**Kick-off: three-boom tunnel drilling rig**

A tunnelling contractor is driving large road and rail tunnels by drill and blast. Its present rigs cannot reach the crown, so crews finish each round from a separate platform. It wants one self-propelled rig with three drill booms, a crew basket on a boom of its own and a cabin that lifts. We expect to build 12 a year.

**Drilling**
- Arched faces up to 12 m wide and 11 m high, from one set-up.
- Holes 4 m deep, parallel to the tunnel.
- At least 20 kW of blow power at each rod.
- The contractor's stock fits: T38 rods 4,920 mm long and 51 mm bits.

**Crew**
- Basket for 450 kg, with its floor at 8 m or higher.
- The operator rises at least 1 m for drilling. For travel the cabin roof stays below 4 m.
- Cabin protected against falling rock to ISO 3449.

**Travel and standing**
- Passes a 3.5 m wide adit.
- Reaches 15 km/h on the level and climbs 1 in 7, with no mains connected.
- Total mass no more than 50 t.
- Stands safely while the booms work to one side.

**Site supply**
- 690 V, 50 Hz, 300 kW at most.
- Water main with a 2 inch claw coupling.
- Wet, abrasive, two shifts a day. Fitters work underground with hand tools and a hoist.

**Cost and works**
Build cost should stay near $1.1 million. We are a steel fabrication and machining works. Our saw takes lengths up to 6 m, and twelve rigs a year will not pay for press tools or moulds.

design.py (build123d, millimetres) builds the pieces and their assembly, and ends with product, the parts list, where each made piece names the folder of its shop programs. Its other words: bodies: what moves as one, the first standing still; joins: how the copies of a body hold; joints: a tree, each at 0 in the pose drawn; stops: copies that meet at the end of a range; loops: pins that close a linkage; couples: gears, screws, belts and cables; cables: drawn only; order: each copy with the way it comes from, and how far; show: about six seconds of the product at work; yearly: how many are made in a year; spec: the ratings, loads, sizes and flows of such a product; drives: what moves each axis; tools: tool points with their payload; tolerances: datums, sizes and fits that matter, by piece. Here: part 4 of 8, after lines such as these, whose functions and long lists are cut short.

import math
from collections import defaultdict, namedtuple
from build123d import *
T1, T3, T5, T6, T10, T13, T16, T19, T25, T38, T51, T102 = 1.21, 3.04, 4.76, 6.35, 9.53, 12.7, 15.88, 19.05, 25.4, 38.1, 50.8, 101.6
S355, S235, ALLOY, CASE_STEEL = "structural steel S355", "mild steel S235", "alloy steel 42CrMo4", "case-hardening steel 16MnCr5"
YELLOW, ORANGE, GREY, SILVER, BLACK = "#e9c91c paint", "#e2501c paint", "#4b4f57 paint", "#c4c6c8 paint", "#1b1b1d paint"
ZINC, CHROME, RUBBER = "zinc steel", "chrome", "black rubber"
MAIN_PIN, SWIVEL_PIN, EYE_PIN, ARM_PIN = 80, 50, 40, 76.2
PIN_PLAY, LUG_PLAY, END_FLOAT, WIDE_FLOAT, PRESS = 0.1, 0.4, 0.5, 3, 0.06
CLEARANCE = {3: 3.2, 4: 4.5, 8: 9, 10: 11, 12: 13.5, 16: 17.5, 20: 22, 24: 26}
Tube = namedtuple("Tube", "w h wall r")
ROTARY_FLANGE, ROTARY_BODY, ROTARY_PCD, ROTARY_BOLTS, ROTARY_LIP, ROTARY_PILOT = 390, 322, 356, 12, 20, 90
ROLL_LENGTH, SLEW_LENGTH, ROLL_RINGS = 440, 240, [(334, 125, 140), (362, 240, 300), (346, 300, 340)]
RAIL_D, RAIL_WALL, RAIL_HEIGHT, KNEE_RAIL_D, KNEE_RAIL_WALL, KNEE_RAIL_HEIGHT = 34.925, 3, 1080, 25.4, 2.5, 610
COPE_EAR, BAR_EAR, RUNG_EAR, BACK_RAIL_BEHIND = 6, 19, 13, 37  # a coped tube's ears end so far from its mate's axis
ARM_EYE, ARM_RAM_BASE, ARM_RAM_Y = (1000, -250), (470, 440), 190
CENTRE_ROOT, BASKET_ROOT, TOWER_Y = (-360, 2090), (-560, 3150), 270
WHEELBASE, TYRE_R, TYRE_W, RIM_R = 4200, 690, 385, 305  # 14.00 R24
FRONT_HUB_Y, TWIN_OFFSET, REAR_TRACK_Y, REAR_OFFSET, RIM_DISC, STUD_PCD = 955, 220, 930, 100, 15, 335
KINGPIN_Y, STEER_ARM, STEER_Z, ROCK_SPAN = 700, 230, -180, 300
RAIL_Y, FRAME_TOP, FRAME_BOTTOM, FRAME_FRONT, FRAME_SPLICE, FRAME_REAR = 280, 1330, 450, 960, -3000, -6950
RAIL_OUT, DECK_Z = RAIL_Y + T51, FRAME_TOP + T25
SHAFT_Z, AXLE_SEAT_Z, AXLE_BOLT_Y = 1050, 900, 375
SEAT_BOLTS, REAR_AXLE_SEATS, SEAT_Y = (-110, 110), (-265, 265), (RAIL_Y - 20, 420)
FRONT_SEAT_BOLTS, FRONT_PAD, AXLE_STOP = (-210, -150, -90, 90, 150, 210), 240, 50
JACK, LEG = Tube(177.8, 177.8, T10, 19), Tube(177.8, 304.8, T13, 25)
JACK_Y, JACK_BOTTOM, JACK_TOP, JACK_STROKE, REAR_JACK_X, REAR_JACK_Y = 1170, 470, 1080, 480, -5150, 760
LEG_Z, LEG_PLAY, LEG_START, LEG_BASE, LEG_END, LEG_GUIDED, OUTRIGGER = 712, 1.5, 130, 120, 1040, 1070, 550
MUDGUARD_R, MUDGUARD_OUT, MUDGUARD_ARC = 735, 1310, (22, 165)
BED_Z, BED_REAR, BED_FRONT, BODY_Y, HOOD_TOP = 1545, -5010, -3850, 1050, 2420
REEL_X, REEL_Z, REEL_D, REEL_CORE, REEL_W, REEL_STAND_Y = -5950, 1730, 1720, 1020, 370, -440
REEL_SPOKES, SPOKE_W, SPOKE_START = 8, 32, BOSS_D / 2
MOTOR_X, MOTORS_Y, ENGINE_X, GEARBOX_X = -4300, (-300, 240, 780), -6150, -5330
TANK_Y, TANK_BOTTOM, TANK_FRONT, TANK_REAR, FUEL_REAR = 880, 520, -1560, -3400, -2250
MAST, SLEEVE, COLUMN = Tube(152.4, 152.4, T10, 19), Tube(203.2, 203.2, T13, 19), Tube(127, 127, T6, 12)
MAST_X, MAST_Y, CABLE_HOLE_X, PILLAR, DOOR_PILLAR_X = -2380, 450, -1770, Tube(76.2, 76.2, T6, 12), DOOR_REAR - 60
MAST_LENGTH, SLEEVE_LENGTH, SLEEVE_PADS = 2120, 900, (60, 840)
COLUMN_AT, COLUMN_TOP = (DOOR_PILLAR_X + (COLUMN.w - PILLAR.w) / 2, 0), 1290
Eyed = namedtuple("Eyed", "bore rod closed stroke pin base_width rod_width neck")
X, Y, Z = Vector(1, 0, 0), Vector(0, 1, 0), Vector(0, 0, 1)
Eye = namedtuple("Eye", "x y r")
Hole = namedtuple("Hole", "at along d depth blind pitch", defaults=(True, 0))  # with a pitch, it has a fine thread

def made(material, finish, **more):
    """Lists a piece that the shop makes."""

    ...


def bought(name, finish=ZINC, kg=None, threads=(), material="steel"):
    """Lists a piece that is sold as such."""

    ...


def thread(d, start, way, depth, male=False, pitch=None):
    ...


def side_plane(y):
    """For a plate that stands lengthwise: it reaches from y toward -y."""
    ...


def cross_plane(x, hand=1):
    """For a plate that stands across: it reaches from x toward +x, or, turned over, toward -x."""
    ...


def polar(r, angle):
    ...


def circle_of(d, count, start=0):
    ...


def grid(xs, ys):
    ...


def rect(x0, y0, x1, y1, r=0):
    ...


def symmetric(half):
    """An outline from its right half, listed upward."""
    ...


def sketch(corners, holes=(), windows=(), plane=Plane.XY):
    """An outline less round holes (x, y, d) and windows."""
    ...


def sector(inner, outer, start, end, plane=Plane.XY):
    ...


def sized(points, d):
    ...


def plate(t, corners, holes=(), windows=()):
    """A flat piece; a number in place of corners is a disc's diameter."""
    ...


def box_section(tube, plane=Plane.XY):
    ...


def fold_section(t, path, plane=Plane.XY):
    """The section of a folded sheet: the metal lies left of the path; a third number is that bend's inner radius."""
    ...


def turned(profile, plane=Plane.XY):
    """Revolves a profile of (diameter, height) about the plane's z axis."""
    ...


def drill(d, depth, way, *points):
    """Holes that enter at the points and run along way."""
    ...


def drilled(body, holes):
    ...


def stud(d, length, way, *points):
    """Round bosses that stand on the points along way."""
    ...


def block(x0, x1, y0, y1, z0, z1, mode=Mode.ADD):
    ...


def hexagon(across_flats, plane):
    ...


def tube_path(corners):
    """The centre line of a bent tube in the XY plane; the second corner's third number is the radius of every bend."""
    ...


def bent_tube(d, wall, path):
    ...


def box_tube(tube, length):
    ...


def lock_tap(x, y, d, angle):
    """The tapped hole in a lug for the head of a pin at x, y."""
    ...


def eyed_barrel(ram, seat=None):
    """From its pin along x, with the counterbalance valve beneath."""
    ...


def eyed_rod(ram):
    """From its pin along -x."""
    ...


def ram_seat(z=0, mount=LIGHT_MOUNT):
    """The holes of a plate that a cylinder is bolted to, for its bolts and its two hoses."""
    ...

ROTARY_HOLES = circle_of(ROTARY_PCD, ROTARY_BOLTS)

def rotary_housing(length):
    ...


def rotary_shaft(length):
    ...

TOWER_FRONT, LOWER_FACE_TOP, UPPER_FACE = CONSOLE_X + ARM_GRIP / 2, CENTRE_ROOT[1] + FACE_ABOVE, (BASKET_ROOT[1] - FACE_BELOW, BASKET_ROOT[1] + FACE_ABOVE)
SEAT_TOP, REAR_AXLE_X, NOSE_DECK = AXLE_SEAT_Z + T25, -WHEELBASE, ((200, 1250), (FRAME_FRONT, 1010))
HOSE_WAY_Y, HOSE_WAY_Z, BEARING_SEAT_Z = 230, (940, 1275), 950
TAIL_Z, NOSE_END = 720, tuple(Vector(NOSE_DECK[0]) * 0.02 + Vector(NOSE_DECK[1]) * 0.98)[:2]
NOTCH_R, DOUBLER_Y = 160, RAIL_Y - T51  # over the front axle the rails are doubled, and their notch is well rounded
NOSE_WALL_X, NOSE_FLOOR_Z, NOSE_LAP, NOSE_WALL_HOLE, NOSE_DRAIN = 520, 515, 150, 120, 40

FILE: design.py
def front_rail(rear):
    notch = FRONT_PAD + AXLE_STOP + NOTCH_R
    corners = [(rear, FRAME_BOTTOM), (-520, FRAME_BOTTOM, 60), (-notch, SEAT_TOP, NOTCH_R), (notch, SEAT_TOP, NOTCH_R), (500, 500, 60), (FRAME_FRONT, 500), NOSE_DECK[1], (*NOSE_DECK[0], 32), (CENTRE_ROOT[0] + 40, FRAME_TOP), (rear, FRAME_TOP)]
    return plate(T51, corners)


@made(S355, GREY)
def make_front_rail():
    return front_rail(FRAME_SPLICE)


@made(S355, GREY)
def make_rail_doubler():
    """It lies inside a front rail, from the tower's cross member to the outriggers' beam, and is welded all round."""
    return front_rail(TOWER_FRONT)


def rear_rail(holes):
    notch = [(REAR_AXLE_X - 520, FRAME_BOTTOM, 40), (REAR_AXLE_X - 450, SEAT_TOP, 25), (REAR_AXLE_X + 450, SEAT_TOP, 25), (REAR_AXLE_X + 505, FRAME_BOTTOM, 10)]
    return plate(T51, [(FRAME_REAR, TAIL_Z), (-5900, FRAME_BOTTOM, 300), *notch, (FRAME_SPLICE, FRAME_BOTTOM), (FRAME_SPLICE, FRAME_TOP), (FRAME_REAR, FRAME_TOP)], holes)


@made(S355, GREY)
def make_rear_rail():
    """The left one, a wall of the oil tank."""
    return rear_rail([])


@made(S355, GREY)
def make_right_rear_rail():
    """The water pump's hose passes through it."""
    return rear_rail([(WATER_PUMP_X, SHELF_TOP + WATER_AXIS, 80)])


@made(S355, GREY)
def make_cross_member():
    """The upper shaft and the hoses pass through its window."""
    return plate(T51, rect(-RAIL_Y, FRAME_BOTTOM, RAIL_Y, FRAME_TOP), [(0, TYRE_R, 190)], [rect(-HOSE_WAY_Y, HOSE_WAY_Z[0], HOSE_WAY_Y, HOSE_WAY_Z[1], 20)])


BEARING_X, BEARING_FEET = FRAME_SPLICE + T51 / 2 + 60, grid([0], (-125, 125))


@made(S355, GREY)
def make_bearing_seat():
    return plate(T25, rect(-60, -170, 60, 170), sized(BEARING_FEET, 16))


BELLY, BELLY_HOLES = (-3680, -600), (-3300, -1100)
COOLER_X, COOLER_Z, COOLER_D, COOLER_HALF, COOLER_PORT, COOLER_FEET = -2240, 640, 168, 600, 460, grid((-350, 350), (-110, 110))
COOLER_BONNET, COOLER_BOSS, COOLER_INLETS_Y, COOLER_OUTLETS_Y = COOLER_HALF - 40, 130, (-75, -25, 25, 75), (-50, 0, 50)
HATCH_HALF, TRAY_Z, TRAY_BOLTS = (640, 150), FRAME_BOTTOM - T25, grid((-600, -200, 200, 600), (-185, 185))


@made(S355, GREY)
def make_belly_plate():
    holes = sized(grid(BELLY_HOLES, [0]), 120) + [(COOLER_X + x, y, 12) for x, y in TRAY_BOLTS]
    hatch = rect(COOLER_X - HATCH_HALF[0], -HATCH_HALF[1], COOLER_X + HATCH_HALF[0], HATCH_HALF[1], 40)
    return plate(T25, rect(BELLY[0], -RAIL_OUT + 15, BELLY[1], RAIL_OUT - 15, 20), holes, [hatch])


@made(S355, GREY)
def make_cooler_tray():
    """It shuts the belly's hatch, and the oil cooler comes down with it."""
    x, y = HATCH_HALF[0] + 40, HATCH_HALF[1] + 60
    return plate(T13, rect(-x, -y, x, y, 30), sized(TRAY_BOLTS, CLEARANCE[12]) + sized(COOLER_FEET, 12) + [(0, 0, 120)])


@made(S355, GREY)
def make_axle_seat():
    return plate(T25, rect(-150, SEAT_Y[0], 150, SEAT_Y[1], 10), sized(grid(SEAT_BOLTS, [AXLE_BOLT_Y]), CLEARANCE[20]))


@made(S355, GREY)
def make_front_axle_seat():
    half = FRONT_PAD + AXLE_STOP
    return plate(T25, rect(-half, SEAT_Y[0], half, SEAT_Y[1], 10), sized(grid(FRONT_SEAT_BOLTS, [AXLE_BOLT_Y]), CLEARANCE[20]))


@made(S355, GREY)
def make_axle_stop():
    """One at each end of the axle's pad takes traction and braking off the bolts."""
    return plate(T38, rect(0, SEAT_Y[0] + 10, AXLE_STOP - 10, SEAT_Y[1] - 10, 4))


@made(S355, GREY)
def make_nose_deck():
    with BuildPart() as part:
        extrude(fold_section(T13, [(CENTRE_ROOT[0] + 40, FRAME_TOP), NOSE_DECK[0], NOSE_END], side_plane(RAIL_OUT - 12)), amount=2 * RAIL_OUT - 24)
    return part.part


@made(S355, GREY)
def make_nose_floor():
    """Floor and rear wall of the box ahead of the axle, which takes the rig's roll to the front jacks; its lap lies under the deck."""
    high, low = map(Vector, NOSE_DECK)
    down = (low - high).normalized()
    under = high - Z.cross(down) * T16
    lap = [under + down * ((x - under.X) / down.X) for x in (NOSE_WALL_X - NOSE_LAP, NOSE_WALL_X)]
    path = [(p.X, p.Y) for p in lap] + [(NOSE_WALL_X, NOSE_FLOOR_Z), (FRAME_FRONT, NOSE_FLOOR_Z)]
    with BuildPart() as part:
        extrude(fold_section(T16, path, side_plane(DOUBLER_Y)), amount=2 * DOUBLER_Y)
        drill(NOSE_WALL_HOLE, T16, X, *[(NOSE_WALL_X, s * NOSE_HOSE_WAY[0], NOSE_HOSE_WAY[1]) for s in (-1, 1)])
        drill(NOSE_DRAIN, T16, Z, ((NOSE_WALL_X + FRAME_FRONT) / 2, 0, NOSE_FLOOR_Z))
    return part.part


MID_DECK, DECK_Y, LADDER_BOLTS, LADDER_BOLT_Y = (-3450, -1500), 900, (-2850, -2500), 850
EXTINGUISHERS_X, EXTINGUISHER_BOLT_Y = (-2100, -1910), 845
SHELF_UNITS = WATER_PUMP_X, COMPRESSOR_X, RECEIVER_X, BATTERY_X = -3240, -2960, -2680, -2410
UNIT_Y, UNIT_FEET, SHELF_TOP, WATER_AXIS, WATER_OUTLET = -620, (-205, 205), TANK_BOTTOM + T13, 95, 160
JUNCTION_X, JUNCTION_HALF, JUNCTION_HEIGHT = -2060, 120, 70


TANK_HEAD_AT, TANK_HEAD_HALF, TANK_HEAD_BOLTS = (-3180, 500), (200, 130), grid((-130, 26, 182), (-114, 114))
SUCTION_BORE, SUCTION_Z, HEAD_TOP, TANK_FLANGE = 63, 40, 77, 15
SUCTION_PORTS = [((-45, -TANK_HEAD_HALF[1], SUCTION_Z), -Y)] + [((-TANK_HEAD_HALF[0], y, SUCTION_Z), -X) for y in (-82, 0, 82)]
FUEL_HEAD_AT, FUEL_HEAD_BOLTS, CARRIER_SENSOR, MID_WINDOW = (-1750, -500), circle_of(124, 4, 45), (-2260, 0), (-2960, -2650)
TANK_TAPS = grid(LADDER_BOLTS, (-LADDER_BOLT_Y, LADDER_BOLT_Y)) + grid(EXTINGUISHERS_X, [-EXTINGUISHER_BOLT_Y])
TANK_TAPS += [(at[0] + x, at[1] + y) for at, bolts in ((TANK_HEAD_AT, TANK_HEAD_BOLTS), (FUEL_HEAD_AT, FUEL_HEAD_BOLTS)) for x, y in bolts]


@made(S355, GREY)
def make_middle_deck():
    """It is the lid of both tanks: the tapped holes over them are blind."""
    (x, y), (length, width) = TANK_HEAD_AT, TANK_HEAD_HALF
    holes = [(*COLUMN_AT, CLEARANCE[20]), (CABLE_HOLE_X, 0, 160), (*FUEL_HEAD_AT, 90), (*CARRIER_SENSOR, 16)]
    holes += sized(grid([JUNCTION_X], UNIT_FEET), 12) + sized(grid(SHELF_UNITS, [UNIT_Y]), 130)
    windows = [rect(x - length + 40, y - width + 35, x + length - 40, y + width - 35, 30), rect(MID_WINDOW[0], 10 - RAIL_Y, MID_WINDOW[1], RAIL_Y - 10, 30)]
    deck = plate(T25, rect(MID_DECK[0], -DECK_Y, MID_DECK[1], DECK_Y, 60), holes, windows)
    return drilled(deck, [Hole(Vector(*at, T25), -Z, 12, 21) for at in TANK_TAPS])


REAR_DECK_FRONT, REEL_BAY, REEL_BAY_Y = -4955, (-6820, -5080), -640
ENGINE_FEET, GEARBOX_FEET = grid((ENGINE_X - 380, ENGINE_X + 380), (-220, 220)), grid((GEARBOX_X - 200, GEARBOX_X - 70), (-375, 375))
RADIATOR_X, CABINET_X, CABINET_Y = -6810, -6150, 790
RADIATOR_FEET, CABINET_FEET = grid([RADIATOR_X], (-470, 470)), grid((CABINET_X - 640, CABINET_X + 640), (CABINET_Y - 120, CABINET_Y + 120))
TURBO_X, TURBO_Y, MANIFOLD_Z, TURBO_OUTLET_Z, STARTER_AT = ENGINE_X - 330, 340, 680, 515, (GEARBOX_X - 390, 200, 200)
EXHAUST_AT, EXHAUST_D, EXHAUST_BORE, EXHAUST_SPIGOT = (ENGINE_X - 40, 420), 130, 100, 40
SILENCER_AT, SILENCER_D, SILENCER_HALF, SILENCER_NECK, TAIL_PIPE = (-6360, 490, -275), 300, 450, 190, 400
SILENCER_BOLTS = [(SILENCER_AT[0] + x, SILENCER_AT[1] + y) for x, y in grid((-300, 300), (-70, 70))]
STORE_AT, STORE_D, STORE_HEIGHT, STORE_FEET = (-5800, 465), 230, 550, grid((-150, 150), [0])  # the steering and brake accumulator


@made(S355, GREY)
def make_rear_deck():
    bay = [(REEL_BAY[0], -BODY_Y), (REEL_BAY[0], REEL_BAY_Y, 40), (REEL_BAY[1], REEL_BAY_Y, 40), (REEL_BAY[1], -BODY_Y)]
    corners = [(FRAME_REAR, -BODY_Y), *bay, (REAR_DECK_FRONT, -BODY_Y), (REAR_DECK_FRONT, BODY_Y), (FRAME_REAR, BODY_Y)]
    holes = sized(ENGINE_FEET + GEARBOX_FEET + RADIATOR_FEET + CABINET_FEET, 16) + [(REAR_JACK_X, REAR_JACK_Y, 150), (REAR_JACK_X, -450, 70)]
    holes += [(CARRIER_VALVES_AT[0], CARRIER_VALVES_AT[1] + y, 12) for y in CARRIER_VALVE_BOLTS]
    holes += [(*EXHAUST_AT, EXHAUST_D + 30)] + sized(SILENCER_BOLTS, CLEARANCE[12]) + [(STORE_AT[0] + x, STORE_AT[1], 12) for x, _ in STORE_FEET]
    return plate(T25, corners, holes, [rect(GEARBOX_X - 280, -215, GEARBOX_X + 250, 215, 10)])


CARRIER_VALVES_AT, CARRIER_VALVE_BOLTS, CARRIER_PUMP_Z, CARRIER_PUMP_BOLTS = (-5340, 750), (-215, 215), 330, (-73, 73)
MOTOR_FEET, MOTOR_AXIS = grid((-175, 175), (-203, 203)), 250  # IEC 250 M, foot mounting B3
PUMP_INLET, INLETS_Y, BED_KNEE, PROP_X, UNDER_BED_Y, UNDER_BED_Z = (-790, 0, 125), sorted((0, *MOTORS_Y)), -4720, -4200, (-100, 100, 182, 264), 1440


@made(S355, GREY)
def make_pump_bed():
    """The suction hoses come up through the slots in its slope."""
    slope = Plane((BED_REAR, 0, DECK_Z), (BED_KNEE - BED_REAR, 0, BED_Z - DECK_Z), (DECK_Z - BED_Z, 0, BED_KNEE - BED_REAR))
    with BuildPart() as part:
        extrude(fold_section(T13, [(BED_REAR, DECK_Z), (BED_KNEE, BED_Z), (BED_FRONT, BED_Z)], side_plane(BODY_Y)), amount=2 * BODY_Y)
        for y in INLETS_Y:
            extrude(sketch(rect(50, y - 55, 265, y + 55, 30), plane=slope), amount=T13, mode=Mode.SUBTRACT)
        drill(20, T13, Z, *[(MOTOR_X + x, centre + y, BED_Z) for centre in MOTORS_Y for x, y in MOTOR_FEET])
    return part.part


@made(S355, GREY)
def make_bed_prop():
    hose_way = rect(UNDER_BED_Y[0] - 55, UNDER_BED_Z - 45, UNDER_BED_Y[-1] + 55, UNDER_BED_Z + 45, 30)
    return plate(T25, symmetric([(RAIL_OUT, FRAME_TOP), (600, BED_Z - 30), (600, BED_Z)]), windows=[hose_way])


SKIRT_TOP, HOOD_BOLT_Z, HOOD_BOLTS_X = 1450, 1420, (-5010, -4860, -6880)


def side_skirt(holes):
    corners = [(FRAME_REAR, TAIL_Z), (-5750, 470, 200), (-4990, 470, 40), (-4990, 1000, 200), (-4760, SKIRT_TOP), (FRAME_REAR, SKIRT_TOP)]
    return plate(T19, corners, sized(grid(HOOD_BOLTS_X, [HOOD_BOLT_Z]), 10) + holes)


@made(S355, GREY)
def make_right_skirt():
    return side_skirt([(REEL_X, REEL_Z, REEL_D + 80)])


@made(S355, GREY)
def make_left_skirt():
    return side_skirt([])


@made(S355, GREY)
def make_bumper():
    return plate(T51, rect(-BODY_Y - T19, TAIL_Z - 20, BODY_Y + T19, DECK_Z, 30), windows=[rect(-170, HOSE_WAY_Z[0], 170, SHAFT_Z + 110, 20)])


REEL_PILOT_HOLE = ROTARY_PILOT + 2  # cut clear of the drive's pilot; the twelve screws place the drive


@made(S355, GREY)
def make_reel_stand():
    corners = [(REEL_X - 360, DECK_Z), (REEL_X + 360, DECK_Z), Eye(REEL_X, REEL_Z, 215)]
    return plate(T25, corners, [(REEL_X + x, REEL_Z + z, 16) for x, z in ROTARY_HOLES] + [(REEL_X, REEL_Z, REEL_PILOT_HOLE)])


FILLER_X, FILLER_Z, FILLER_HOLE, SIGHT_Z, SOCKET_HOLE, DRAIN_Y = -1700, 1230, 62, 1120, 34, 780
TANK_RIM = TANK_Y + 8


def tank_shell(rear, s, sight_glass):
    """s: -1 for the tank that is turned round to the right side."""
    length, x = TANK_FRONT - rear, s * (FILLER_X - (TANK_FRONT + rear) / 2)
    with BuildPart() as part:
        extrude(fold_section(T6, [(RAIL_OUT, TANK_BOTTOM), (TANK_Y, TANK_BOTTOM), (TANK_Y, FRAME_TOP)], cross_plane(-length / 2)), amount=length)
        drill(FILLER_HOLE, T6, -Y, (x, TANK_Y, FILLER_Z))
        drill(SOCKET_HOLE, T6, Z, (x, DRAIN_Y, TANK_BOTTOM))
        if sight_glass:
            drill(SOCKET_HOLE, T6, -Y, (x, TANK_Y, SIGHT_Z))
    return part.part


@made(S235, GREY)
def make_oil_tank():
    return tank_shell(TANK_REAR, 1, True)


@made(S235, GREY)
def make_fuel_tank():
    return tank_shell(FUEL_REAR, -1, False)


@made(S235, GREY)
def make_tank_end():
    return plate(T6, [(RAIL_OUT, TANK_BOTTOM - 8), (TANK_RIM, TANK_BOTTOM - 8, 20), (TANK_RIM, FRAME_TOP), (RAIL_OUT, FRAME_TOP)])


@bought("weld-on filler neck DN 50 with strainer and breather cap", GREY, 1.4)
def make_filler_neck():
    with BuildPart() as part:
        add(turned([(0, -T6), (FILLER_HOLE - 0.5, -T6), (FILLER_HOLE - 0.5, 0), (72, 0), (72, 96), (0, 96)]))
        stud(60, 70, Y, (0, 0, 62))
        stud(76, 28, Y, (0, 70, 62))
        drill(52, 62 + T6, Z, (0, 0, -T6))
        drill(52, 70, Y, (0, 0, 62))
    return part.part


def tank_socket(head):
    with BuildPart() as part:
        add(turned([(0, -T6), (SOCKET_HOLE - 0.5, -T6), (SOCKET_HOLE - 0.5, 0), (48, 0), (48, 14), (0, 14)]))
        extrude(hexagon(head, Plane.XY.offset(14)), amount=12)
        drill(24, 14 + T6, Z, (0, 0, -T6))
    return part.part


@bought("weld-on socket G 3/4 with magnetic drain plug", GREY, 0.25)
def make_drain_plug():
    return tank_socket(32)


@bought("weld-on socket G 3/4 with oil sight glass", GREY, 0.22)
def make_sight_glass():
    return tank_socket(36)


@bought("tank head with gasket: four suction pipes DN 63 with full-bore shut-off valves, return filter 600 l/min, breather, level and temperature switch", "#33363b paint", 55)
def make_tank_head():
    """Taken off, it opens the tank for cleaning."""
    length, width = TANK_HEAD_HALF
    with BuildPart() as part:
        extrude(sketch(rect(-length, -width, length, width, 20), sized(TANK_HEAD_BOLTS, CLEARANCE[12])), amount=TANK_FLANGE)
        block(-160, 160, -92, 92, TANK_FLANGE, HEAD_TOP)
        block(-length, -155, -122, 122, 0, HEAD_TOP)
        block(-85, -5, -width, 0, 0, HEAD_TOP)
        stud(130, 560, -Z, (80, 0, 0))
        for x, y in grid((-120, -45), (-45, 45)):
            stud(SUCTION_BORE + 6, 740, -Z, (x, y, 0))
            drill(SUCTION_BORE, 810, Z, (x, y, -740))
        block(10 - length, -14, -80, 80, 10, 70, Mode.SUBTRACT)
        for at, way in SUCTION_PORTS:
            drill(SUCTION_BORE, 55 if way.Y else 40, -way, at)
    return part.part


@bought("fuel tank head with gasket: suction pipe, return and level sender 24 V", ZINC, 2.2)
def make_fuel_head():
    with BuildPart() as part:
        extrude(sketch(150, sized(FUEL_HEAD_BOLTS, CLEARANCE[12])), amount=TANK_FLANGE)
        stud(80, 50, Z, (0, 0, 0))
        stud(40, 790, -Z, (0, 0, 0))
        drill(10, 820, Z, (0, 0, -790))
    return part.part


@made(S235, GREY)
def make_service_shelf():
    return plate(T13, rect(TANK_REAR, -TANK_Y, FUEL_REAR - T6, -RAIL_OUT), [(x, UNIT_Y + y, 12) for x in SHELF_UNITS for y in UNIT_FEET])


COVER_LUG, SERVICE_FRONT, SERVICE_BOTTOM = 18, -3080, 760
SERVICE_BOLTS = [(TANK_REAR + COVER_LUG, SERVICE_BOTTOM + 40), (TANK_REAR + COVER_LUG, FRAME_TOP - 60), (SERVICE_FRONT - 30, FRAME_TOP - COVER_LUG)]


@made(S235, GREY)
def make_service_cover():
    """It hides the water pump, and leaves its coupling free."""
    hand_hold = rect(WATER_PUMP_X - 20, 1040, WATER_PUMP_X + 100, 1090, 15)
    return plate(T6, rect(TANK_REAR - T6, SERVICE_BOTTOM, SERVICE_FRONT, FRAME_TOP - 2, 10), sized(SERVICE_BOLTS, CLEARANCE[10]), [hand_hold])


@made(S235, GREY)
def make_cover_lug():
    return plate(T13, rect(-COVER_LUG, -COVER_LUG, COVER_LUG, COVER_LUG, 3), [(0, 0, 10)])


@made(S235, GREY)
def make_mudguard():
    with BuildPart() as part:
        extrude(sector(MUDGUARD_R, MUDGUARD_R + T6, *MUDGUARD_ARC), amount=MUDGUARD_OUT - RAIL_OUT - T6)
    return part.part


@made(S235, GREY)
def make_mudguard_web():
    with BuildPart() as part:
        extrude(sector(430, MUDGUARD_R + T6, *MUDGUARD_ARC), amount=T6)
    return part.part


@made(S355, GREY)
def make_cylinder_foot():
    return plate(T19, [(RAIL_OUT, 400), Eye(*ARM_RAM_BASE, 42), (395, 484, 30), (RAIL_OUT, 640)], [(*ARM_RAM_BASE, EYE_PIN), lock_tap(*ARM_RAM_BASE, EYE_PIN, 180)])


@made(S355, BLACK)
def make_mast():
    return box_tube(MAST, MAST_LENGTH)

# ---------------------------------------------------------------- outriggers and jacks

LEG_ROOM, LEG_HALF = LEG.w + 2 * LEG_PLAY, LEG.h / 2 + LEG_PLAY
JACK_X, BEAM_FACE, OUTRIGGER_RIB_Y = FRAME_FRONT + T25 + LEG_ROOM / 2, FRAME_FRONT + 2 * T25 + LEG_ROOM, 1010
GABLE_OUT, GABLE_RIDGE, GABLE_SLOPE, GABLE_Y, GABLE_FLANK = 70, 1045, 11, 640, ((480, 505), (640, 790))
GABLE_FACE, GABLE_HOLES, GABLE_EAR_Y, OUTRIGGER_RIB_Z = BEAM_FACE + GABLE_OUT + T25, grid((-105, 105), [865]), 490, 510
GRID_Y, GRID_Z, GRID_HALF, GRID_OUT, GRID_BAR = 365, 655, 150, 110, 15.875
GRID_BOLTS, BEAM_LAMPS = grid((-GRID_Y - 32, GRID_Y + 32), (GRID_Z - 110, GRID_Z + 110)), grid((-505, 505), [745])
NOSE_HOSE_WAY, BROW_HOSE_WAY = (125, 958), (FRAME_FRONT + 110, 330)


def roof_line(y):
    return y, GABLE_RIDGE - abs(y) * math.tan(math.radians(GABLE_SLOPE))


@made(S355, GREY)
def make_outrigger_plate():
    half = [(330, 490, 60), (LEG_GUIDED, 450, 20), (LEG_GUIDED, 915, 20), (GABLE_Y, 920, 100), (0, GABLE_RIDGE + 15, 80)]
    return plate(T25, symmetric(half), [(s * NOSE_HOSE_WAY[0], NOSE_HOSE_WAY[1], 90) for s in (-1, 1)], [rect(-95, 600, 95, 825, 20)])


@made(S355, GREY)
def make_outrigger_cheek():
    """It shuts the front of one leg's guide; between the two, the beam is open."""
    (foot_y, foot_z), (knee_y, knee_z) = GABLE_FLANK
    corners = [(foot_y - 50, foot_z - 5, 15), (LEG_GUIDED, 450, 20), (LEG_GUIDED, 880, 20), (knee_y - 50, 905, 15), (knee_y - 50, knee_z, 60)]
    return plate(T25, corners, [(860, LEG_Z, 80)])


@made(S355, GREY)
def make_gable_flank():
    return plate(T19, rect(0, 0, GABLE_OUT, math.floor(math.dist(*GABLE_FLANK))))


@made(S355, GREY)
def make_gable():
    half = [(*GABLE_FLANK[0], 20), (*GABLE_FLANK[1], 30), roof_line(GABLE_Y), (*roof_line(0), 30)]
    windows = [rect(25 - GRID_Y, GRID_Z - 115, GRID_Y - 25, GRID_Z + 130, 20)]
    windows += [[(s * 430, 545, 12), (s * 465, 545, 12), (s * 540, 680, 12), (s * 430, 680, 12)] for s in (-1, 1)]
    return plate(T25, symmetric(half), sized(GABLE_HOLES, 100) + sized(GRID_BOLTS, 10) + sized(BEAM_LAMPS, 16), windows)


@made(S355, GREY)
def make_gable_brow():
    start, (x, y) = FRAME_FRONT + T25, BROW_HOSE_WAY
    with BuildPart() as part:
        extrude(fold_section(T10, [roof_line(-GABLE_Y - 40), roof_line(0), roof_line(GABLE_Y + 40)], cross_plane(start)), amount=GABLE_FACE + 30 - start)
        for s in (-1, 1):
            drill(70, T10, Vector(0, *polar(1, 90 - s * GABLE_SLOPE)), (x, *roof_line(s * y)))
    return part.part


@made(S355, GREY)
def make_gable_ear():
    """The rig is slung and lashed by these."""
    return plate(T25, [(-110, 0), (110, 0), Eye(0, 55, 48)], [(0, 55, 44)])


@made(S355, GREY)
def make_outrigger_guide():
    return plate(T38, rect(0, 10 - LEG_GUIDED, LEG_ROOM, LEG_GUIDED - 10))


@made("wear steel 450 HB", GREY)
def make_leg_liner():
    return plate(T5, rect(12, 20 - LEG_GUIDED, LEG_ROOM - 12, LEG_GUIDED - 20, 10))


@made(S355, GREY)
def make_outrigger_anchor():
    return plate(T19, rect(-LEG_ROOM / 2, -LEG_HALF, LEG_ROOM / 2, LEG_HALF, 4), ram_seat())


@made(S235, GREY)
def make_grid_frame():
    """It holds the crossed bars out before the gable's window."""
    half = [(0, GRID_Y + 52), (0, GRID_Y), (GRID_OUT, GRID_Y)]
    with BuildPart() as part:
        extrude(fold_section(T5, half + [(x, -y) for x, y in reversed(half)], Plane.XY.offset(-GRID_HALF)), amount=2 * GRID_HALF)
        extrude(sketch(rect(32 - GRID_Y, 16 - GRID_HALF, GRID_Y - 32, GRID_HALF - 16, 8), plane=cross_plane(GRID_OUT)), amount=T5, mode=Mode.SUBTRACT)
        drill(CLEARANCE[10], T5, X, *[(0, y, z - GRID_Z) for y, z in GRID_BOLTS])
    return part.part


GRID_VEE = [(15 - GRID_Y, 8 - GRID_HALF), (0, GRID_HALF + 2, 32), (GRID_Y - 15, 8 - GRID_HALF)]


@made(S235, SILVER)
def make_grid_bar():
    """Two of these, one before the frame and one upside down behind it, make the two crosses."""
    path = tube_path(GRID_VEE)
    with BuildPart() as part:
        sweep(sketch(GRID_BAR, plane=Plane(origin=path @ 0, z_dir=path % 0)), path)
    return part.part


@made(S355, GREY)
def make_outrigger_leg():
    return box_tube(LEG, JACK_Y - JACK.w / 2 - LEG_START)


@made(S355, GREY)
def make_leg_end():
    x, z = LEG.w / 2 - LEG.wall - 0.2, LEG.h / 2 - LEG.wall - 0.2
    return plate(T19, rect(-x, -z, x, z, LEG.r - LEG.wall), [(0, 0, CLEARANCE[20])])


@made(S355, GREY)
def make_jack_gusset():
    face = REAR_JACK_Y - JACK.w / 2
    return plate(T25, [(RAIL_OUT, JACK_BOTTOM), (face, JACK_BOTTOM), (face, JACK_TOP), (600, FRAME_TOP), (RAIL_OUT, FRAME_TOP)])


@made(S355, GREY)
def make_jack_box():
    with BuildPart() as part:
        extrude(box_section(JACK, Plane.XY.offset(JACK_BOTTOM)), amount=JACK_TOP - JACK_BOTTOM)
        drill(50, JACK.h, Y, (0, -JACK.h / 2, LEG_Z))
    return part.part


@made(S355, GREY)
def make_jack_cap():
    half = JACK.w / 2 - 4
    return plate(T19, rect(-half, -half, half, half, JACK.r), ram_seat())


# ---------------------------------------------------------------- axles, wheels and machinery

STUDS, SHAFT_BOLTS, SHAFT_FLANGE = circle_of(STUD_PCD, 10), circle_of(130, 4, 45), 16
DRIVE_AXLE = "drive axle (front: rigid, differential lock; rear: steering, rocking cradle, steering cylinder 50/30): bevel gearbox, differential, planetary hub reducers, wet disc brakes with spring-applied parking brake"
FRONT_FLANGE_Y, REAR_FLANGE_Y = FRONT_HUB_Y - RIM_DISC, REAR_TRACK_Y + REAR_OFFSET - RIM_DISC
SEAT_RISE, DROP, FRONT_INPUT, REAR_INPUT, FLANGE_T = AXLE_SEAT_Z - TYRE_R, SHAFT_Z - TYRE_R, -300, -432, 30
AXLE_RATIO, PINION_R, CROWN_R, JOINT_R, HALF_SHAFT, MESH_PLAY = 22, 90, 120, 30, 60, 0.1
CAGE_D, CAGE_HALF, CAGE_JOURNAL, JOURNAL_END, PLANET_D, PLANET_AT, PLANET_PIN = 140, 50, 90, 80, 40, 50, 16
SIDE_GEAR_D, SIDE_GEAR, DOG_D, DOG_AT = 110, (PLANET_D / 2 + MESH_PLAY, 30, 40), 14, 42
HUB_STUB, HUB_FLANGE = REAR_FLANGE_Y - KINGPIN_Y - JOINT_R - MESH_PLAY, 40
FRONT_SEAT_HOLES = grid(FRONT_SEAT_BOLTS, (-AXLE_BOLT_Y, AXLE_BOLT_Y))
REAR_SEAT_HOLES = grid([seat + x for seat in REAR_AXLE_SEATS for x in SEAT_BOLTS], (-AXLE_BOLT_Y, AXLE_BOLT_Y))
STEER_RAM, STEER_PIN_Y, STEER_BASE_Y = Eyed(50, 30, 596, 231, 30, 38, 38, 50), -70, 60


def seat_threads(holes):
    return [thread(20, (x, y, SEAT_RISE), -Z, 34) for x, y in holes]


def tap(threads):
    for t in threads:
        run = Vector(t["to"]) - Vector(t["from"])
        drill(t["d"], run.length, run, t["from"])


def spindle(face):
    add(turned([(0, -230), (300, -230), (300, -202), (149.8, -202), (149.8, -119.8), (199, -119.8), (199, -60.2), (0, -60.2)], face))


FRONT_AXLE_THREADS, CRADLE_THREADS = seat_threads(FRONT_SEAT_HOLES), seat_threads(REAR_SEAT_HOLES)
SHAFT_THREADS = [thread(12, (0, y, z), X, 22) for y, z in SHAFT_BOLTS]
HUB_THREADS = [thread(20, (x, y, 0), -Z, HUB_FLANGE) for x, y in STUDS]


def flanged_shaft(length, gear=0):
    """From the face that takes a cardan shaft, along x."""
    with BuildPart() as part:
        stud(170, FLANGE_T, X, (0, 0, 0))
        stud(HALF_SHAFT, length, X, (0, 0, 0))
        if gear:
            stud(2 * gear, 40, -X, (length, 0, 0))
        tap(SHAFT_THREADS)
    return part.part


def differential(crown):
    """The crown wheel on its cage, in which the planet and the side gears of the two half shafts turn."""
    room, bore = SIDE_GEAR[-1] + MESH_PLAY, HALF_SHAFT + 0.2
    half = [(2 * crown, 20), (CAGE_D, 20), (CAGE_D, CAGE_HALF), (CAGE_JOURNAL, CAGE_HALF), (CAGE_JOURNAL, JOURNAL_END), (bore, JOURNAL_END), (bore, room), (SIDE_GEAR_D + 1, room)]
    with BuildPart() as part:
        add(turned(half + [(d, -y) for d, y in reversed(half)], Plane.XZ))
        drill(PLANET_PIN + MESH_PLAY, 2 * crown, Z, (0, 0, -crown))
    return part.part


def planet():
    with BuildPart() as part:
        stud(PLANET_PIN, CAGE_D, Z, (0, 0, -CAGE_D / 2))
        stud(PLANET_D, 12, -Z, (0, 0, PLANET_AT))
    return part.part


def half_shaft(start, end):
    stud(HALF_SHAFT, end - start, Y, (0, start, 0))
    stud(SIDE_GEAR_D, SIDE_GEAR[-1] - start, Y, (0, start, 0))


def cage_seat(crown):
    for d, half in ((crown, 20), (CAGE_D + 2, CAGE_HALF), (CAGE_JOURNAL + 0.2, JOURNAL_END)):
        drill(d, 2 * half + 1, Y, (0, -half - 0.5, 0))


@bought(DRIVE_AXLE, GREY, 1050, FRONT_AXLE_THREADS)
def make_front_axle():
    with BuildPart() as part:
        extrude(sketch(rect(-115, -130, 115, 130, 40), plane=side_plane(FRONT_FLANGE_Y - 225)), amount=2 * FRONT_FLANGE_Y - 450)
        Sphere(DROP - PINION_R + 15)
        block(FRONT_INPUT + FLANGE_T + 1, 40, -110, 110, 0, DROP + PINION_R + 15)
        for s in (-1, 1):
            extrude(sketch(symmetric([(110, -20), (FRONT_PAD, SEAT_RISE - 60), (FRONT_PAD, SEAT_RISE)]), plane=side_plane(s * SEAT_Y[1])), amount=s * 150)
            spindle(Plane((0, s * FRONT_FLANGE_Y, 0), X, Y * s))
        drill(HALF_SHAFT + 0.2, 2 * FRONT_FLANGE_Y, Y, (0, -FRONT_FLANGE_Y, 0))
        cage_seat(2 * (DROP - PINION_R + 2))
        drill(HALF_SHAFT + 0.2, -FRONT_INPUT, X, (FRONT_INPUT, 0, DROP))
        drill(2 * PINION_R + 2, 41, X, (-20.5, 0, DROP))
        tap(FRONT_AXLE_THREADS)
    return part.part


@bought(DRIVE_AXLE, GREY, 20, SHAFT_THREADS)
def make_front_pinion():
    return flanged_shaft(20 - FRONT_INPUT, PINION_R)


@bought(DRIVE_AXLE, "steel", 50)
def make_front_differential():
    return differential(DROP - PINION_R - MESH_PLAY)


@bought(DRIVE_AXLE, "steel", 0.32)
def make_front_planet():
    """The rear axle, of the same series, has the same one."""
    return planet()


@bought(DRIVE_AXLE, "steel", 20)
def make_front_half_shaft():
    with BuildPart() as part:
        half_shaft(SIDE_GEAR[0], FRONT_FLANGE_Y - HUB_STUB)
    return part.part


@bought(DRIVE_AXLE, GREY, 12, SHAFT_THREADS)
def make_rear_pinion():
    return flanged_shaft(-REAR_INPUT - CROWN_R - MESH_PLAY)


@bought(DRIVE_AXLE, "steel", 15)
def make_rear_differential():
    return differential(CROWN_R)


@bought(DRIVE_AXLE, "steel", 0.75)
def make_side_gear():
    """Its headed dog turns the half shaft."""
    start, back, end = SIDE_GEAR
    with BuildPart() as part:
        stud(SIDE_GEAR_D, back - start, Y, (0, start, 0))
        stud(DOG_D, end - back, Y, (0, back, DOG_AT))
        stud(DOG_D + 6, 3, -Y, (0, end, DOG_AT))
    return part.part


@bought(DRIVE_AXLE, "steel", 15)
def make_rear_half_shaft():
    with BuildPart() as part:
        half_shaft(SIDE_GEAR[1] + MESH_PLAY, KINGPIN_Y - 10)
        drill(DOG_D + MESH_PLAY, SIDE_GEAR[-1], Y, (0, 0, DOG_AT))
        drill(DOG_D + 7, 3 + MESH_PLAY, -Y, (0, SIDE_GEAR[-1], DOG_AT))
        add(turned([(0, -10), (HALF_SHAFT, -10), (HALF_SHAFT, 0), (42, 21), (12, JOINT_R - 0.7), (0, JOINT_R)], Plane((0, KINGPIN_Y, 0), X, Y)))
    return part.part


def wheel_hub():
    with BuildPart() as part:
        add(turned([(150, -200), (330, -200), (330, -HUB_FLANGE), (400, -HUB_FLANGE), (400, 0), (280, 0), (280, 110), (240, 140), (0, 140), (0, -HUB_STUB), (40, -HUB_STUB), (40, -60), (200, -60), (200, -120), (150, -120)]))
        tap(HUB_THREADS)
    return part.part


@bought(DRIVE_AXLE, GREY, 210, HUB_THREADS)
def make_front_hub():
    return wheel_hub()


@bought(DRIVE_AXLE, GREY, 160, HUB_THREADS)
def make_rear_hub():
    return wheel_hub()


@bought(DRIVE_AXLE, GREY, 260, CRADLE_THREADS)
def make_axle_cradle():
    with BuildPart() as part:
        block(-410, 410, -420, 420, SEAT_RISE - 36, SEAT_RISE)
        for s in (-1, 1):
            extrude(sketch([Eye(0, 0, 135), (220, SEAT_RISE - 30), (-220, SEAT_RISE - 30)], plane=cross_plane(s * ROCK_SPAN, s)), amount=100)
            drill(180, 60, X * s, (s * ROCK_SPAN, 0, 0))
        drill(HALF_SHAFT + 0.2, 110, X, (-ROCK_SPAN - 105, 0, 0))
        tap(CRADLE_THREADS)
    return part.part


def steering_pin(x, y):
    """A headed pin that hangs under an arm."""
    stud(STEER_RAM.pin, 42, -Z, (x, y, STEER_Z + 20))
    stud(48, 10, -Z, (x, y, STEER_Z - 20))


@bought(DRIVE_AXLE, GREY, 480)
def make_rocking_axle():
    with BuildPart() as part:
        extrude(sketch(rect(-85, -85, 85, 85, 30), plane=side_plane(KINGPIN_Y - 120)), amount=2 * KINGPIN_Y - 240)
        block(-45, 45, -KINGPIN_Y, KINGPIN_Y, -80, 80)
        Sphere(160)
        stud(220, 2 * ROCK_SPAN - 1, X, (0.5 - ROCK_SPAN, 0, 0))
        stud(179.8, 2 * ROCK_SPAN + 110, X, (-ROCK_SPAN - 55, 0, 0))
        stud(110, 200, Z, (0, -KINGPIN_Y, -100), (0, KINGPIN_Y, -100))
        block(-STEER_ARM - 30, -60, STEER_BASE_Y - 30, STEER_BASE_Y + 30, STEER_Z + 20, -60)
        steering_pin(-STEER_ARM, STEER_BASE_Y)
        drill(60, 200, Z, (0, -KINGPIN_Y, -100), (0, KINGPIN_Y, -100))
        for s in (-1, 1):
            block(-60, 60, s * (KINGPIN_Y + 10) - 50, s * (KINGPIN_Y + 10) + 50, -35, 35, Mode.SUBTRACT)
        drill(HALF_SHAFT + 0.2, 2 * KINGPIN_Y, Y, (0, -KINGPIN_Y, 0))
        cage_seat(2 * CROWN_R + 4)
        drill(HALF_SHAFT + 0.2, -REAR_INPUT - 100, X, (REAR_INPUT, 0, 0))
    return part.part


@bought(DRIVE_AXLE, GREY, 85)
def make_steering_knuckle():
    with BuildPart() as part:
        spindle(Plane((0, REAR_FLANGE_Y - KINGPIN_Y, 0), X, Y))
        block(-60, 60, 62, 90, -140, 140)
        for z in (-140, 100.3):
            extrude(sketch([Eye(0, 0, 55), (60, 90), (-60, 90)], plane=Plane.XY.offset(z)), amount=39.7)
        stud(59.8, 80, Z, (0, 0, -120), (0, 0, 40))
        drill(41, REAR_FLANGE_Y - KINGPIN_Y, Y, (0, 0, 0))
        extrude(sketch([Eye(-STEER_ARM, STEER_PIN_Y, 30), Eye(STEER_ARM, STEER_PIN_Y, 30), Eye(0, 0, 55)], plane=Plane.XY.offset(STEER_Z + 20)), amount=25)
        for s in (-1, 1):
            steering_pin(s * STEER_ARM, STEER_PIN_Y)
    return part.part


@bought(DRIVE_AXLE, GREY, 14)
def make_track_rod():
    half = KINGPIN_Y + STEER_PIN_Y
    with BuildPart() as part:
        stud(34, 2 * half, Y, (0, -half, 0))
        stud(60, 38, Z, (0, -half, -19), (0, half, -19))
        drill(STEER_RAM.pin + PIN_PLAY, 38, Z, (0, -half, -19), (0, half, -19))
    return part.part


@bought(DRIVE_AXLE, BLACK, 8)
def make_steering_barrel():
    return eyed_barrel(STEER_RAM)


@bought(DRIVE_AXLE, CHROME, 4)
def make_steering_rod():
    return eyed_rod(STEER_RAM)


WHEEL = "wheel with tyre 14.00 R24 on rim 10.00-24"


@bought(WHEEL, RUBBER, 175, material="rubber")
def make_tyre():
    half = [(2 * RIM_R, 160), (680, 160), (700, 174), (840, 188), (1040, TYRE_W / 2), (1280, 184), (2 * TYRE_R - 24, 166), (2 * TYRE_R, 110)]
    with BuildPart() as part:
        add(turned(half + [(d, -z) for d, z in reversed(half)]))
        grooves = [Rot(0, 0, 15 * k + 3.75 * s) * Pos(TYRE_R - 5, 0, s * 125) * Rot(s * 18, 0, 0) for k in range(24) for s in (-1, 1)]
        with Locations(*grooves):
            Box(66, 44, 205, mode=Mode.SUBTRACT)
    return part.part


def rim(offset):
    barrel = [(2 * RIM_R - 20, -175), (670, -175), (670, -160), (2 * RIM_R, -160), (2 * RIM_R, 160), (670, 160), (670, 175), (2 * RIM_R - 20, 175)]
    dish = [(2 * RIM_R - 20, offset - 70), (440, offset), (281, offset), (281, offset - RIM_DISC), (430, offset - RIM_DISC), (2 * RIM_R - 20, offset - 90)]
    with BuildPart() as part:
        add(turned(barrel + dish))
        drill(CLEARANCE[20], RIM_DISC, -Z, *[(x, y, offset) for x, y in STUDS])
    return part.part


@bought(WHEEL, GREY, 95)
def make_twin_rim():
    return rim(TWIN_OFFSET)


@bought(WHEEL, GREY, 90)
def make_single_rim():
    return rim(REAR_OFFSET)


def cardan_shaft(length):
    with BuildPart() as part:
        half = [(0, 0), (170, 0), (170, SHAFT_FLANGE), (90, SHAFT_FLANGE), (90, 80), (130, 100), (130, 170), (100, 190)]
        add(turned(half + [(d, length - z) for d, z in reversed(half)], Plane.YZ))
        for x in (0, length - SHAFT_FLANGE):
            drill(CLEARANCE[12], SHAFT_FLANGE, X, *[(x, y, z) for y, z in SHAFT_BOLTS])
    return part.part


FRONT_SHAFT = "cardan shaft in two lengths with centre bearing, flanges 170"


@bought(FRONT_SHAFT, BLACK, 110)
def make_front_shaft():
    return cardan_shaft(FRONT_INPUT - GEARBOX_X)


@bought(FRONT_SHAFT, BLACK, 9)
def make_centre_bearing():
    rise = SHAFT_Z - BEARING_SEAT_Z
    with BuildPart() as part:
        extrude(sketch([(-95, 0), (95, 0), Eye(0, rise, 90)], [(0, rise, 100.2)], plane=cross_plane(-32)), amount=64)
        feet(BEARING_FEET, 16)
    return part.part


@bought("cardan shaft, flanges 170", BLACK, 28)
def make_rear_shaft():
    return cardan_shaft(REAR_AXLE_X + REAR_INPUT - GEARBOX_X)


FOOT = 18


def feet(points, d, hole=0):
    """Foot pads, each with its bolt hole."""
    stud(4 * d, FOOT, Z, *[(x, y, 0) for x, y in points])
    drill(hole or CLEARANCE[d], FOOT, Z, *[(x, y, 0) for x, y in points])


POWER_PACK = "power pack: turbo diesel motor 170 kW at 2300 rpm with lagged manifold and turbocharger, starter 24 V 5 kW and alternator 100 A, torque converter and four-speed powershift gearbox with pump drive SAE B; a CAN controller on each, which without current shuts off the fuel and shifts to neutral"


@bought(POWER_PACK, "#6c7076 paint", 680)
def make_diesel_engine():
    with BuildPart() as part:
        block(ENGINE_X - 480, GEARBOX_X - 270, -170, 170, 10, 560)
        block(ENGINE_X - 440, ENGINE_X + 440, -130, 130, 560, 830)
        stud(520, 130, -X, (GEARBOX_X - 270, 0, 330))
        stud(130, 760, X, (ENGINE_X - 400, 185, MANIFOLD_Z))  # exhaust manifold
        stud(240, 520, X, (ENGINE_X - 300, -220, 780))  # air filter
        stud(110, 130, -X, (ENGINE_X - 300, -220, 780))
        add(cross_plane(TURBO_X - 45) * bent_tube(80, 3, tube_path([(-220, 780), (-220, 950, 100), (TURBO_Y, 950), (TURBO_Y, MANIFOLD_Z)])))
        add(turned([(0, -100), (110, -100), (110, 0), (190, 0), (190, 80), (100, 80), (100, 150), (200, 150), (200, 240), (140, 240), (140, 360), (0, 360)], Plane((TURBO_X, TURBO_Y, MANIFOLD_Z), Y, X)))
        stud(EXHAUST_D, MANIFOLD_Z + 50 - TURBO_OUTLET_Z, Z, (*EXHAUST_AT, TURBO_OUTLET_Z))
        drill(EXHAUST_BORE, MANIFOLD_Z - TURBO_OUTLET_Z, Z, (*EXHAUST_AT, TURBO_OUTLET_Z))
        stud(110, 270, -X, STARTER_AT)
        block(ENGINE_X - 150, ENGINE_X + 50, -210, -170, 380, 530)  # controller
        stud(480, 50, -X, (ENGINE_X - 480, 0, 480))  # fan
        for x, _ in ENGINE_FEET[::2]:
            block(x - 32, x + 32, -200, 200, 0, FOOT)
        feet(ENGINE_FEET, 16)
    return part.part


EXHAUST = "exhaust system for 170 kW: lagged flexible down pipe DN 100 with sealed slip joints, catalytic purifier and silencer with tail pipe"
SILENCER_THREADS = [thread(12, (x, y, -T25), -Z, 24) for x, y in SILENCER_BOLTS]


@bought(EXHAUST, "stainless steel", 7)
def make_exhaust_pipe():
    """Its spigots stand in the turbocharger's outlet and in the silencer's neck."""
    length, spigot, bore = TURBO_OUTLET_Z - SILENCER_AT[2] - SILENCER_NECK, EXHAUST_BORE - 0.2, EXHAUST_BORE - 4
    low, high = -EXHAUST_SPIGOT, length + EXHAUST_SPIGOT
    return turned([(bore, low), (spigot, low), (spigot, 0), (EXHAUST_D, 0), (EXHAUST_D, length), (spigot, length), (spigot, high), (bore, high)])


@bought(EXHAUST, "stainless steel", 42, SILENCER_THREADS)
def make_silencer():
    """It hangs in the open under the rear deck, and blows down at the rig's tail."""
    (x, y, z), wall = SILENCER_AT, 10
    inlet, tail = (*EXHAUST_AT, z), (x - SILENCER_HALF + 80, y, z)
    with BuildPart() as part:
        stud(SILENCER_D, 2 * SILENCER_HALF, X, (x - SILENCER_HALF, y, z))
        stud(EXHAUST_D, SILENCER_NECK, Z, inlet)
        stud(EXHAUST_BORE + 8, TAIL_PIPE, -Z, tail)
        for hanger, _ in SILENCER_BOLTS[::2]:
            block(hanger - 15, hanger + 15, y - 90, y + 90, z, -T25)
        drill(SILENCER_D - 2 * wall, 2 * (SILENCER_HALF - wall), X, (x - SILENCER_HALF + wall, y, z))
        drill(EXHAUST_BORE, SILENCER_NECK, Z, inlet)
        drill(EXHAUST_BORE, TAIL_PIPE, -Z, tail)
        tap(SILENCER_THREADS)
    return part.part


PUMP_THREADS = [thread(12, (GEARBOX_X - FLANGE_T - 1, y, CARRIER_PUMP_Z), -X, 26) for y in CARRIER_PUMP_BOLTS]


@bought(POWER_PACK, "#6c7076 paint", 500, PUMP_THREADS)
def make_transmission():
    with BuildPart() as part:
        extrude(sketch([Eye(0, TYRE_R - DECK_Z, 150), (205, 0), (300, 40), Eye(0, 330, 290), (-300, 40), (-205, 0)], plane=cross_plane(GEARBOX_X - 270)), amount=269 - FLANGE_T)
        block(GEARBOX_X - 232, GEARBOX_X - 38, -350, 350, 0, FOOT)
        feet(GEARBOX_FEET, 16)
        block(GEARBOX_X - 230, GEARBOX_X - 70, -90, 90, 590, 660)  # controller and shift valves
        drill(HALF_SHAFT + 0.2, 151, -X, *[(GEARBOX_X, 0, z - DECK_Z) for z in (TYRE_R, SHAFT_Z)])
        drill(101.6, 10, -X, (GEARBOX_X - FLANGE_T - 1, 0, CARRIER_PUMP_Z))
        tap(PUMP_THREADS)
    return part.part


@bought(POWER_PACK, "#6c7076 paint", 9, SHAFT_THREADS)
def make_output_flange():
    return flanged_shaft(150)


@bought("variable piston pump 60 cm3, load sensing, 250 bar, 138 l/min at 2300 rpm, SAE B flange", "#33363b paint", 26)
def make_carrier_pump():
    """The diesel drives it, so that the rig steers, brakes, winds its cable and sets its jacks without the mains."""
    with BuildPart() as part:
        extrude(sketch([Eye(CARRIER_PUMP_BOLTS[0], 0, 16), Eye(0, 0, 60), Eye(CARRIER_PUMP_BOLTS[1], 0, 16), Eye(0, 0, 60)], sized(grid(CARRIER_PUMP_BOLTS, [0]), CLEARANCE[12])), amount=14)
        add(turned([(0, -9), (101.55, -9), (101.55, 0), (112, 14), (112, 80), (0, 80)]))
        extrude(sketch(rect(-58, -75, 58, 75, 20), plane=Plane.XY.offset(80)), amount=150)
    return part.part


@bought("proportional valve block with CAN driver, twelve sections, 24 V 5 A, 250 bar, with inlet check valves, steering priority, accumulator charging valve, a supply of their own for steering and brakes, and a parking brake valve that vents without current", BLACK, 64)
def make_carrier_valves():
    with BuildPart() as part:
        block(-60, 60, -240, 240, 0, 14)
        block(-60, 60, -186, 186, 0, 120)
        for y in range(-165, 166, 30):
            stud(26, 160, X, (-100, y, 70))
            stud(20, 22, Z, (-25, y, 120), (25, y, 120))
        drill(CLEARANCE[12], 14, Z, *[(0, y, 0) for y in CARRIER_VALVE_BOLTS])
    return part.part


@bought("bladder accumulator 10 l, 330 bar, upright on its foot, with safety block", BLACK, 38)
def make_steering_accumulator():
    """It steers and brakes the rig while it rolls out with the diesel stopped."""
    with BuildPart() as part:
        add(turned([(0, 0), (100, 0), (100, 110), (STORE_D, 190), (STORE_D, STORE_HEIGHT - 110), (60, STORE_HEIGHT - 40), (60, STORE_HEIGHT), (0, STORE_HEIGHT)]))
        block(STORE_FEET[0][0], STORE_FEET[1][0], -60, 60, 0, FOOT)
        feet(STORE_FEET, 12)
    return part.part


@bought("radiator with charge-air and converter-oil cooler", BLACK, 95)
def make_radiator():
    with BuildPart() as part:
        block(RADIATOR_X - 80, RADIATOR_X + 80, -430, 430, 0, 950)
        block(RADIATOR_X - 32, RADIATOR_X + 32, -450, 450, 0, FOOT)
        feet(RADIATOR_FEET, 16)
    return part.part


@bought("switch cabinet 690 V with main breaker, three star-delta starters, earth-fault relay, 12 kVA transformer and charger 24 V 100 A", SILVER, 650)
def make_switch_cabinet():
    with BuildPart() as part:
        block(CABINET_X - 600, CABINET_X + 600, CABINET_Y - 200, CABINET_Y + 200, 0, 920)
        block(CABINET_X - 620, CABINET_X + 620, CABINET_Y - 150, CABINET_Y + 150, 0, FOOT)
        feet(CABINET_FEET, 16)
        for x in (-570, 10):  # doors
            block(CABINET_X + x, CABINET_X + x + 530, CABINET_Y + 200, CABINET_Y + 204, 235, 850)
        block(CABINET_X + 80, CABINET_X + 110, CABINET_Y + 204, CABINET_Y + 226, 560, 700)  # main switch
    return part.part


@bought("pump set: three-phase motor 95 kW 690 V, IEC 250 B35, with two variable piston pumps and a gear pump on one suction port DN 63, and a common power limiter that holds the three to 90 kW", "#33363b paint", 690)
def make_pump_set():
    with BuildPart() as part:
        add(turned([(0, 400), (400, 400), (470, 340), (470, -340), (500, -340), (500, -370), (320, -480), (240, -480), (240, -700), (200, -700), (200, -880), (130, -880), (130, -970), (0, -970)], Plane((0, 0, MOTOR_AXIS), Y, X)))
        stud(84, MOTOR_AXIS - PUMP_INLET[2], Z, PUMP_INLET)
        drill(SUCTION_BORE, 40, Z, PUMP_INLET)
        block(-120, 120, -120, 120, 440, 600)  # terminal box
        block(-205, 205, -175, 175, 0, 30)
        feet(MOTOR_FEET, 20, 24)
    return part.part


def shelf_unit():
    block(-40, 40, -190, 190, 0, FOOT)
    feet(grid([0], UNIT_FEET), 12)


@bought("piston compressor with hydraulic motor and intake filter, 26 l/s at 9 bar", "#33363b paint", 75)
def make_compressor():
    with BuildPart() as part:
        shelf_unit()
        block(-110, 110, -170, 170, FOOT, 280)
        stud(150, 200, Z, (0, -85, 280), (0, 85, 280))
    return part.part


@bought("air receiver 38 l, 11 bar, upright, with safety valve, oiler and three outlets", GREY, 28)
def make_air_receiver():
    with BuildPart() as part:
        shelf_unit()
        add(turned([(0, FOOT), (200, FOOT), (260, 70), (260, 690), (170, 750), (0, 760)]))
    return part.part


@bought("water booster pump with hydraulic motor, 300 l/min, 15 bar, strainer and 2 in claw coupling on its inlet, 2 in outlet", "#33363b paint", 60)
def make_water_pump():
    with BuildPart() as part:
        shelf_unit()
        add(turned([(0, FOOT), (240, FOOT), (240, 140), (170, 140), (170, 480), (130, 480), (130, 660), (0, 660)]))
        stud(66, 215 + WATER_OUTLET, -Y, (0, WATER_OUTLET, WATER_AXIS))
        stud(96, 35, -Y, (0, -215, WATER_AXIS))  # inlet, for the tunnel's water main
        drill(50, 250 + WATER_OUTLET, Y, (0, -250, WATER_AXIS))
    return part.part


@bought("shell-and-tube oil cooler, stainless, 120 kW: oil 600 l/min with four inlets and a bypass valve, water 300 l/min at 16 bar with three outlets", "stainless steel", 85)
def make_oil_cooler():
    """All the booms' return oil gives its heat to the flushing water."""
    axis = COOLER_Z - TRAY_Z
    with BuildPart() as part:
        stud(COOLER_D, 2 * COOLER_HALF, X, (-COOLER_HALF, 0, axis))
        stud(COOLER_D + 50, 24, X, (-COOLER_PORT - 64, 0, axis), (COOLER_PORT + 40, 0, axis))  # the bonnets' flanges
        stud(70, COOLER_BOSS, Z, (-COOLER_PORT, 0, axis))
        for x, ports in ((COOLER_PORT, COOLER_INLETS_Y), (COOLER_BONNET, COOLER_OUTLETS_Y)):
            block(x - 30, x + 30, ports[0] - 25, ports[-1] + 25, axis + 40, axis + COOLER_BOSS)
            drill(22, 30, -Z, *[(x, y, axis + COOLER_BOSS) for y in ports])
        drill(50, 30, -Z, (-COOLER_PORT, 0, axis + COOLER_BOSS))
        drill(50, 30, X, (-COOLER_HALF, 0, axis))
        for x, y in COOLER_FEET[1::2]:
            block(x - 20, x + 20, -70, 70, 0, axis)
            block(x - 20, x + 20, -y, y, 0, FOOT)
        feet(COOLER_FEET, 12)
    return part.part


@bought("battery box with two lead batteries 12 V 125 Ah, isolator 500 A, starter terminals and main fuse 100 A", BLACK, 85)
def make_battery_box():
    with BuildPart() as part:
        shelf_unit()
        block(-115, 115, -175, 175, FOOT, 520)
    return part.part


@bought("junction box 24 V 100 A with fuses, two-channel stop relay and CAN hub, IP67", BLACK, 6)
def make_junction_box():
    with BuildPart() as part:
        shelf_unit()
        extrude(sketch(rect(-JUNCTION_HALF, -160, JUNCTION_HALF, 160, 12)), amount=JUNCTION_HEIGHT)
    return part.part


@bought("fire extinguisher 9 kg in its bracket", "#c8201a paint", 16)
def make_extinguisher():
    with BuildPart() as part:
        add(turned([(0, -600), (150, -600), (165, -580), (165, -150), (110, -90), (40, -70), (40, -20), (0, -20)], Plane((0, 110, 0))))
        block(-30, 30, 12, 40, -420, 0)
        block(-30, 30, -75, 40, -4, 12)
        drill(CLEARANCE[12], 16, -Z, (0, -45, 12))
    return part.part


# ---------------------------------------------------------------- reel, hood and ladders

REEL_DRIVE = "reel drive with hydraulic motor, planetary gear, brake and slip rings 690 V 400 A"


@bought(REEL_DRIVE, GREY, 85)
def make_reel_drive():
    return rotary_housing(SLEW_LENGTH)


@bought(REEL_DRIVE, GREY, 55)
def make_reel_drive_hub():
    return rotary_shaft(SLEW_LENGTH)


@made(S355, YELLOW)
def make_reel_spoke():
    """Its heel centres the core, and its end is notched for the rim."""
    half, heel, end = SPOKE_W / 2, REEL_CORE / 2 - T5 - 0.2, REEL_D / 2 - RUNG_EAR - 1
    with BuildPart() as part:
        extrude(sketch([(SPOKE_START, -half), (end, -half), (end, half), (heel, half), (heel, half + 35, 8), (heel - 30, half + 35, 8), (heel - 70, half, 20), (SPOKE_START, half)]), amount=T19)
        drill(RAIL_D + 0.4, T19, Z, (REEL_D / 2, 0, 0))
    return part.part


HOOP = Wire([Edge.make_circle(REEL_D / 2, start_angle=0, end_angle=90)])


@made(S235, YELLOW)
def make_reel_hoop():
    """A quarter of a rim."""
    return bent_tube(RAIL_D, RAIL_WALL, HOOP)


@made(S235, YELLOW)
def make_reel_core():
    with BuildPart() as part:
        extrude(sector(REEL_CORE / 2 - T5, REEL_CORE / 2, 0.1, 359.9), amount=REEL_W)
    return part.part

HOOD_Y, HOOD_EAVE, HOOD_SEAM, HOOD_LOW = BODY_Y + T19, 2270, -5070, 1390
HOOD_NOSE = [(-4620, HOOD_LOW, 40), (-4450, 1525, 60), (-3920, 1525, 60), (-3700, HOOD_LOW, 40), (-3420, HOOD_LOW, 15), (-3700, 1760, 300), (-3810, HOOD_EAVE)]
HOOD_ROOF = [(950, HOOD_TOP), (HOOD_Y, HOOD_EAVE + 70), (HOOD_Y, HOOD_EAVE)]
HOOD_STOP = (-4000, 1680)
HATCHES_X, HATCH_W, HATCH_BOTTOM, HATCH_TOP, HOOD_POST = (-6750, -5400), 1150, 1570, 2220, Tube(50.8, 50.8, T5, 9.5)
LATCH_IN = 70


def louvres(x0, x1, z0, count, pitch=50):
    return [rect(x0, z0 + k * pitch, x1, z0 + k * pitch + pitch / 2) for k in range(count)]
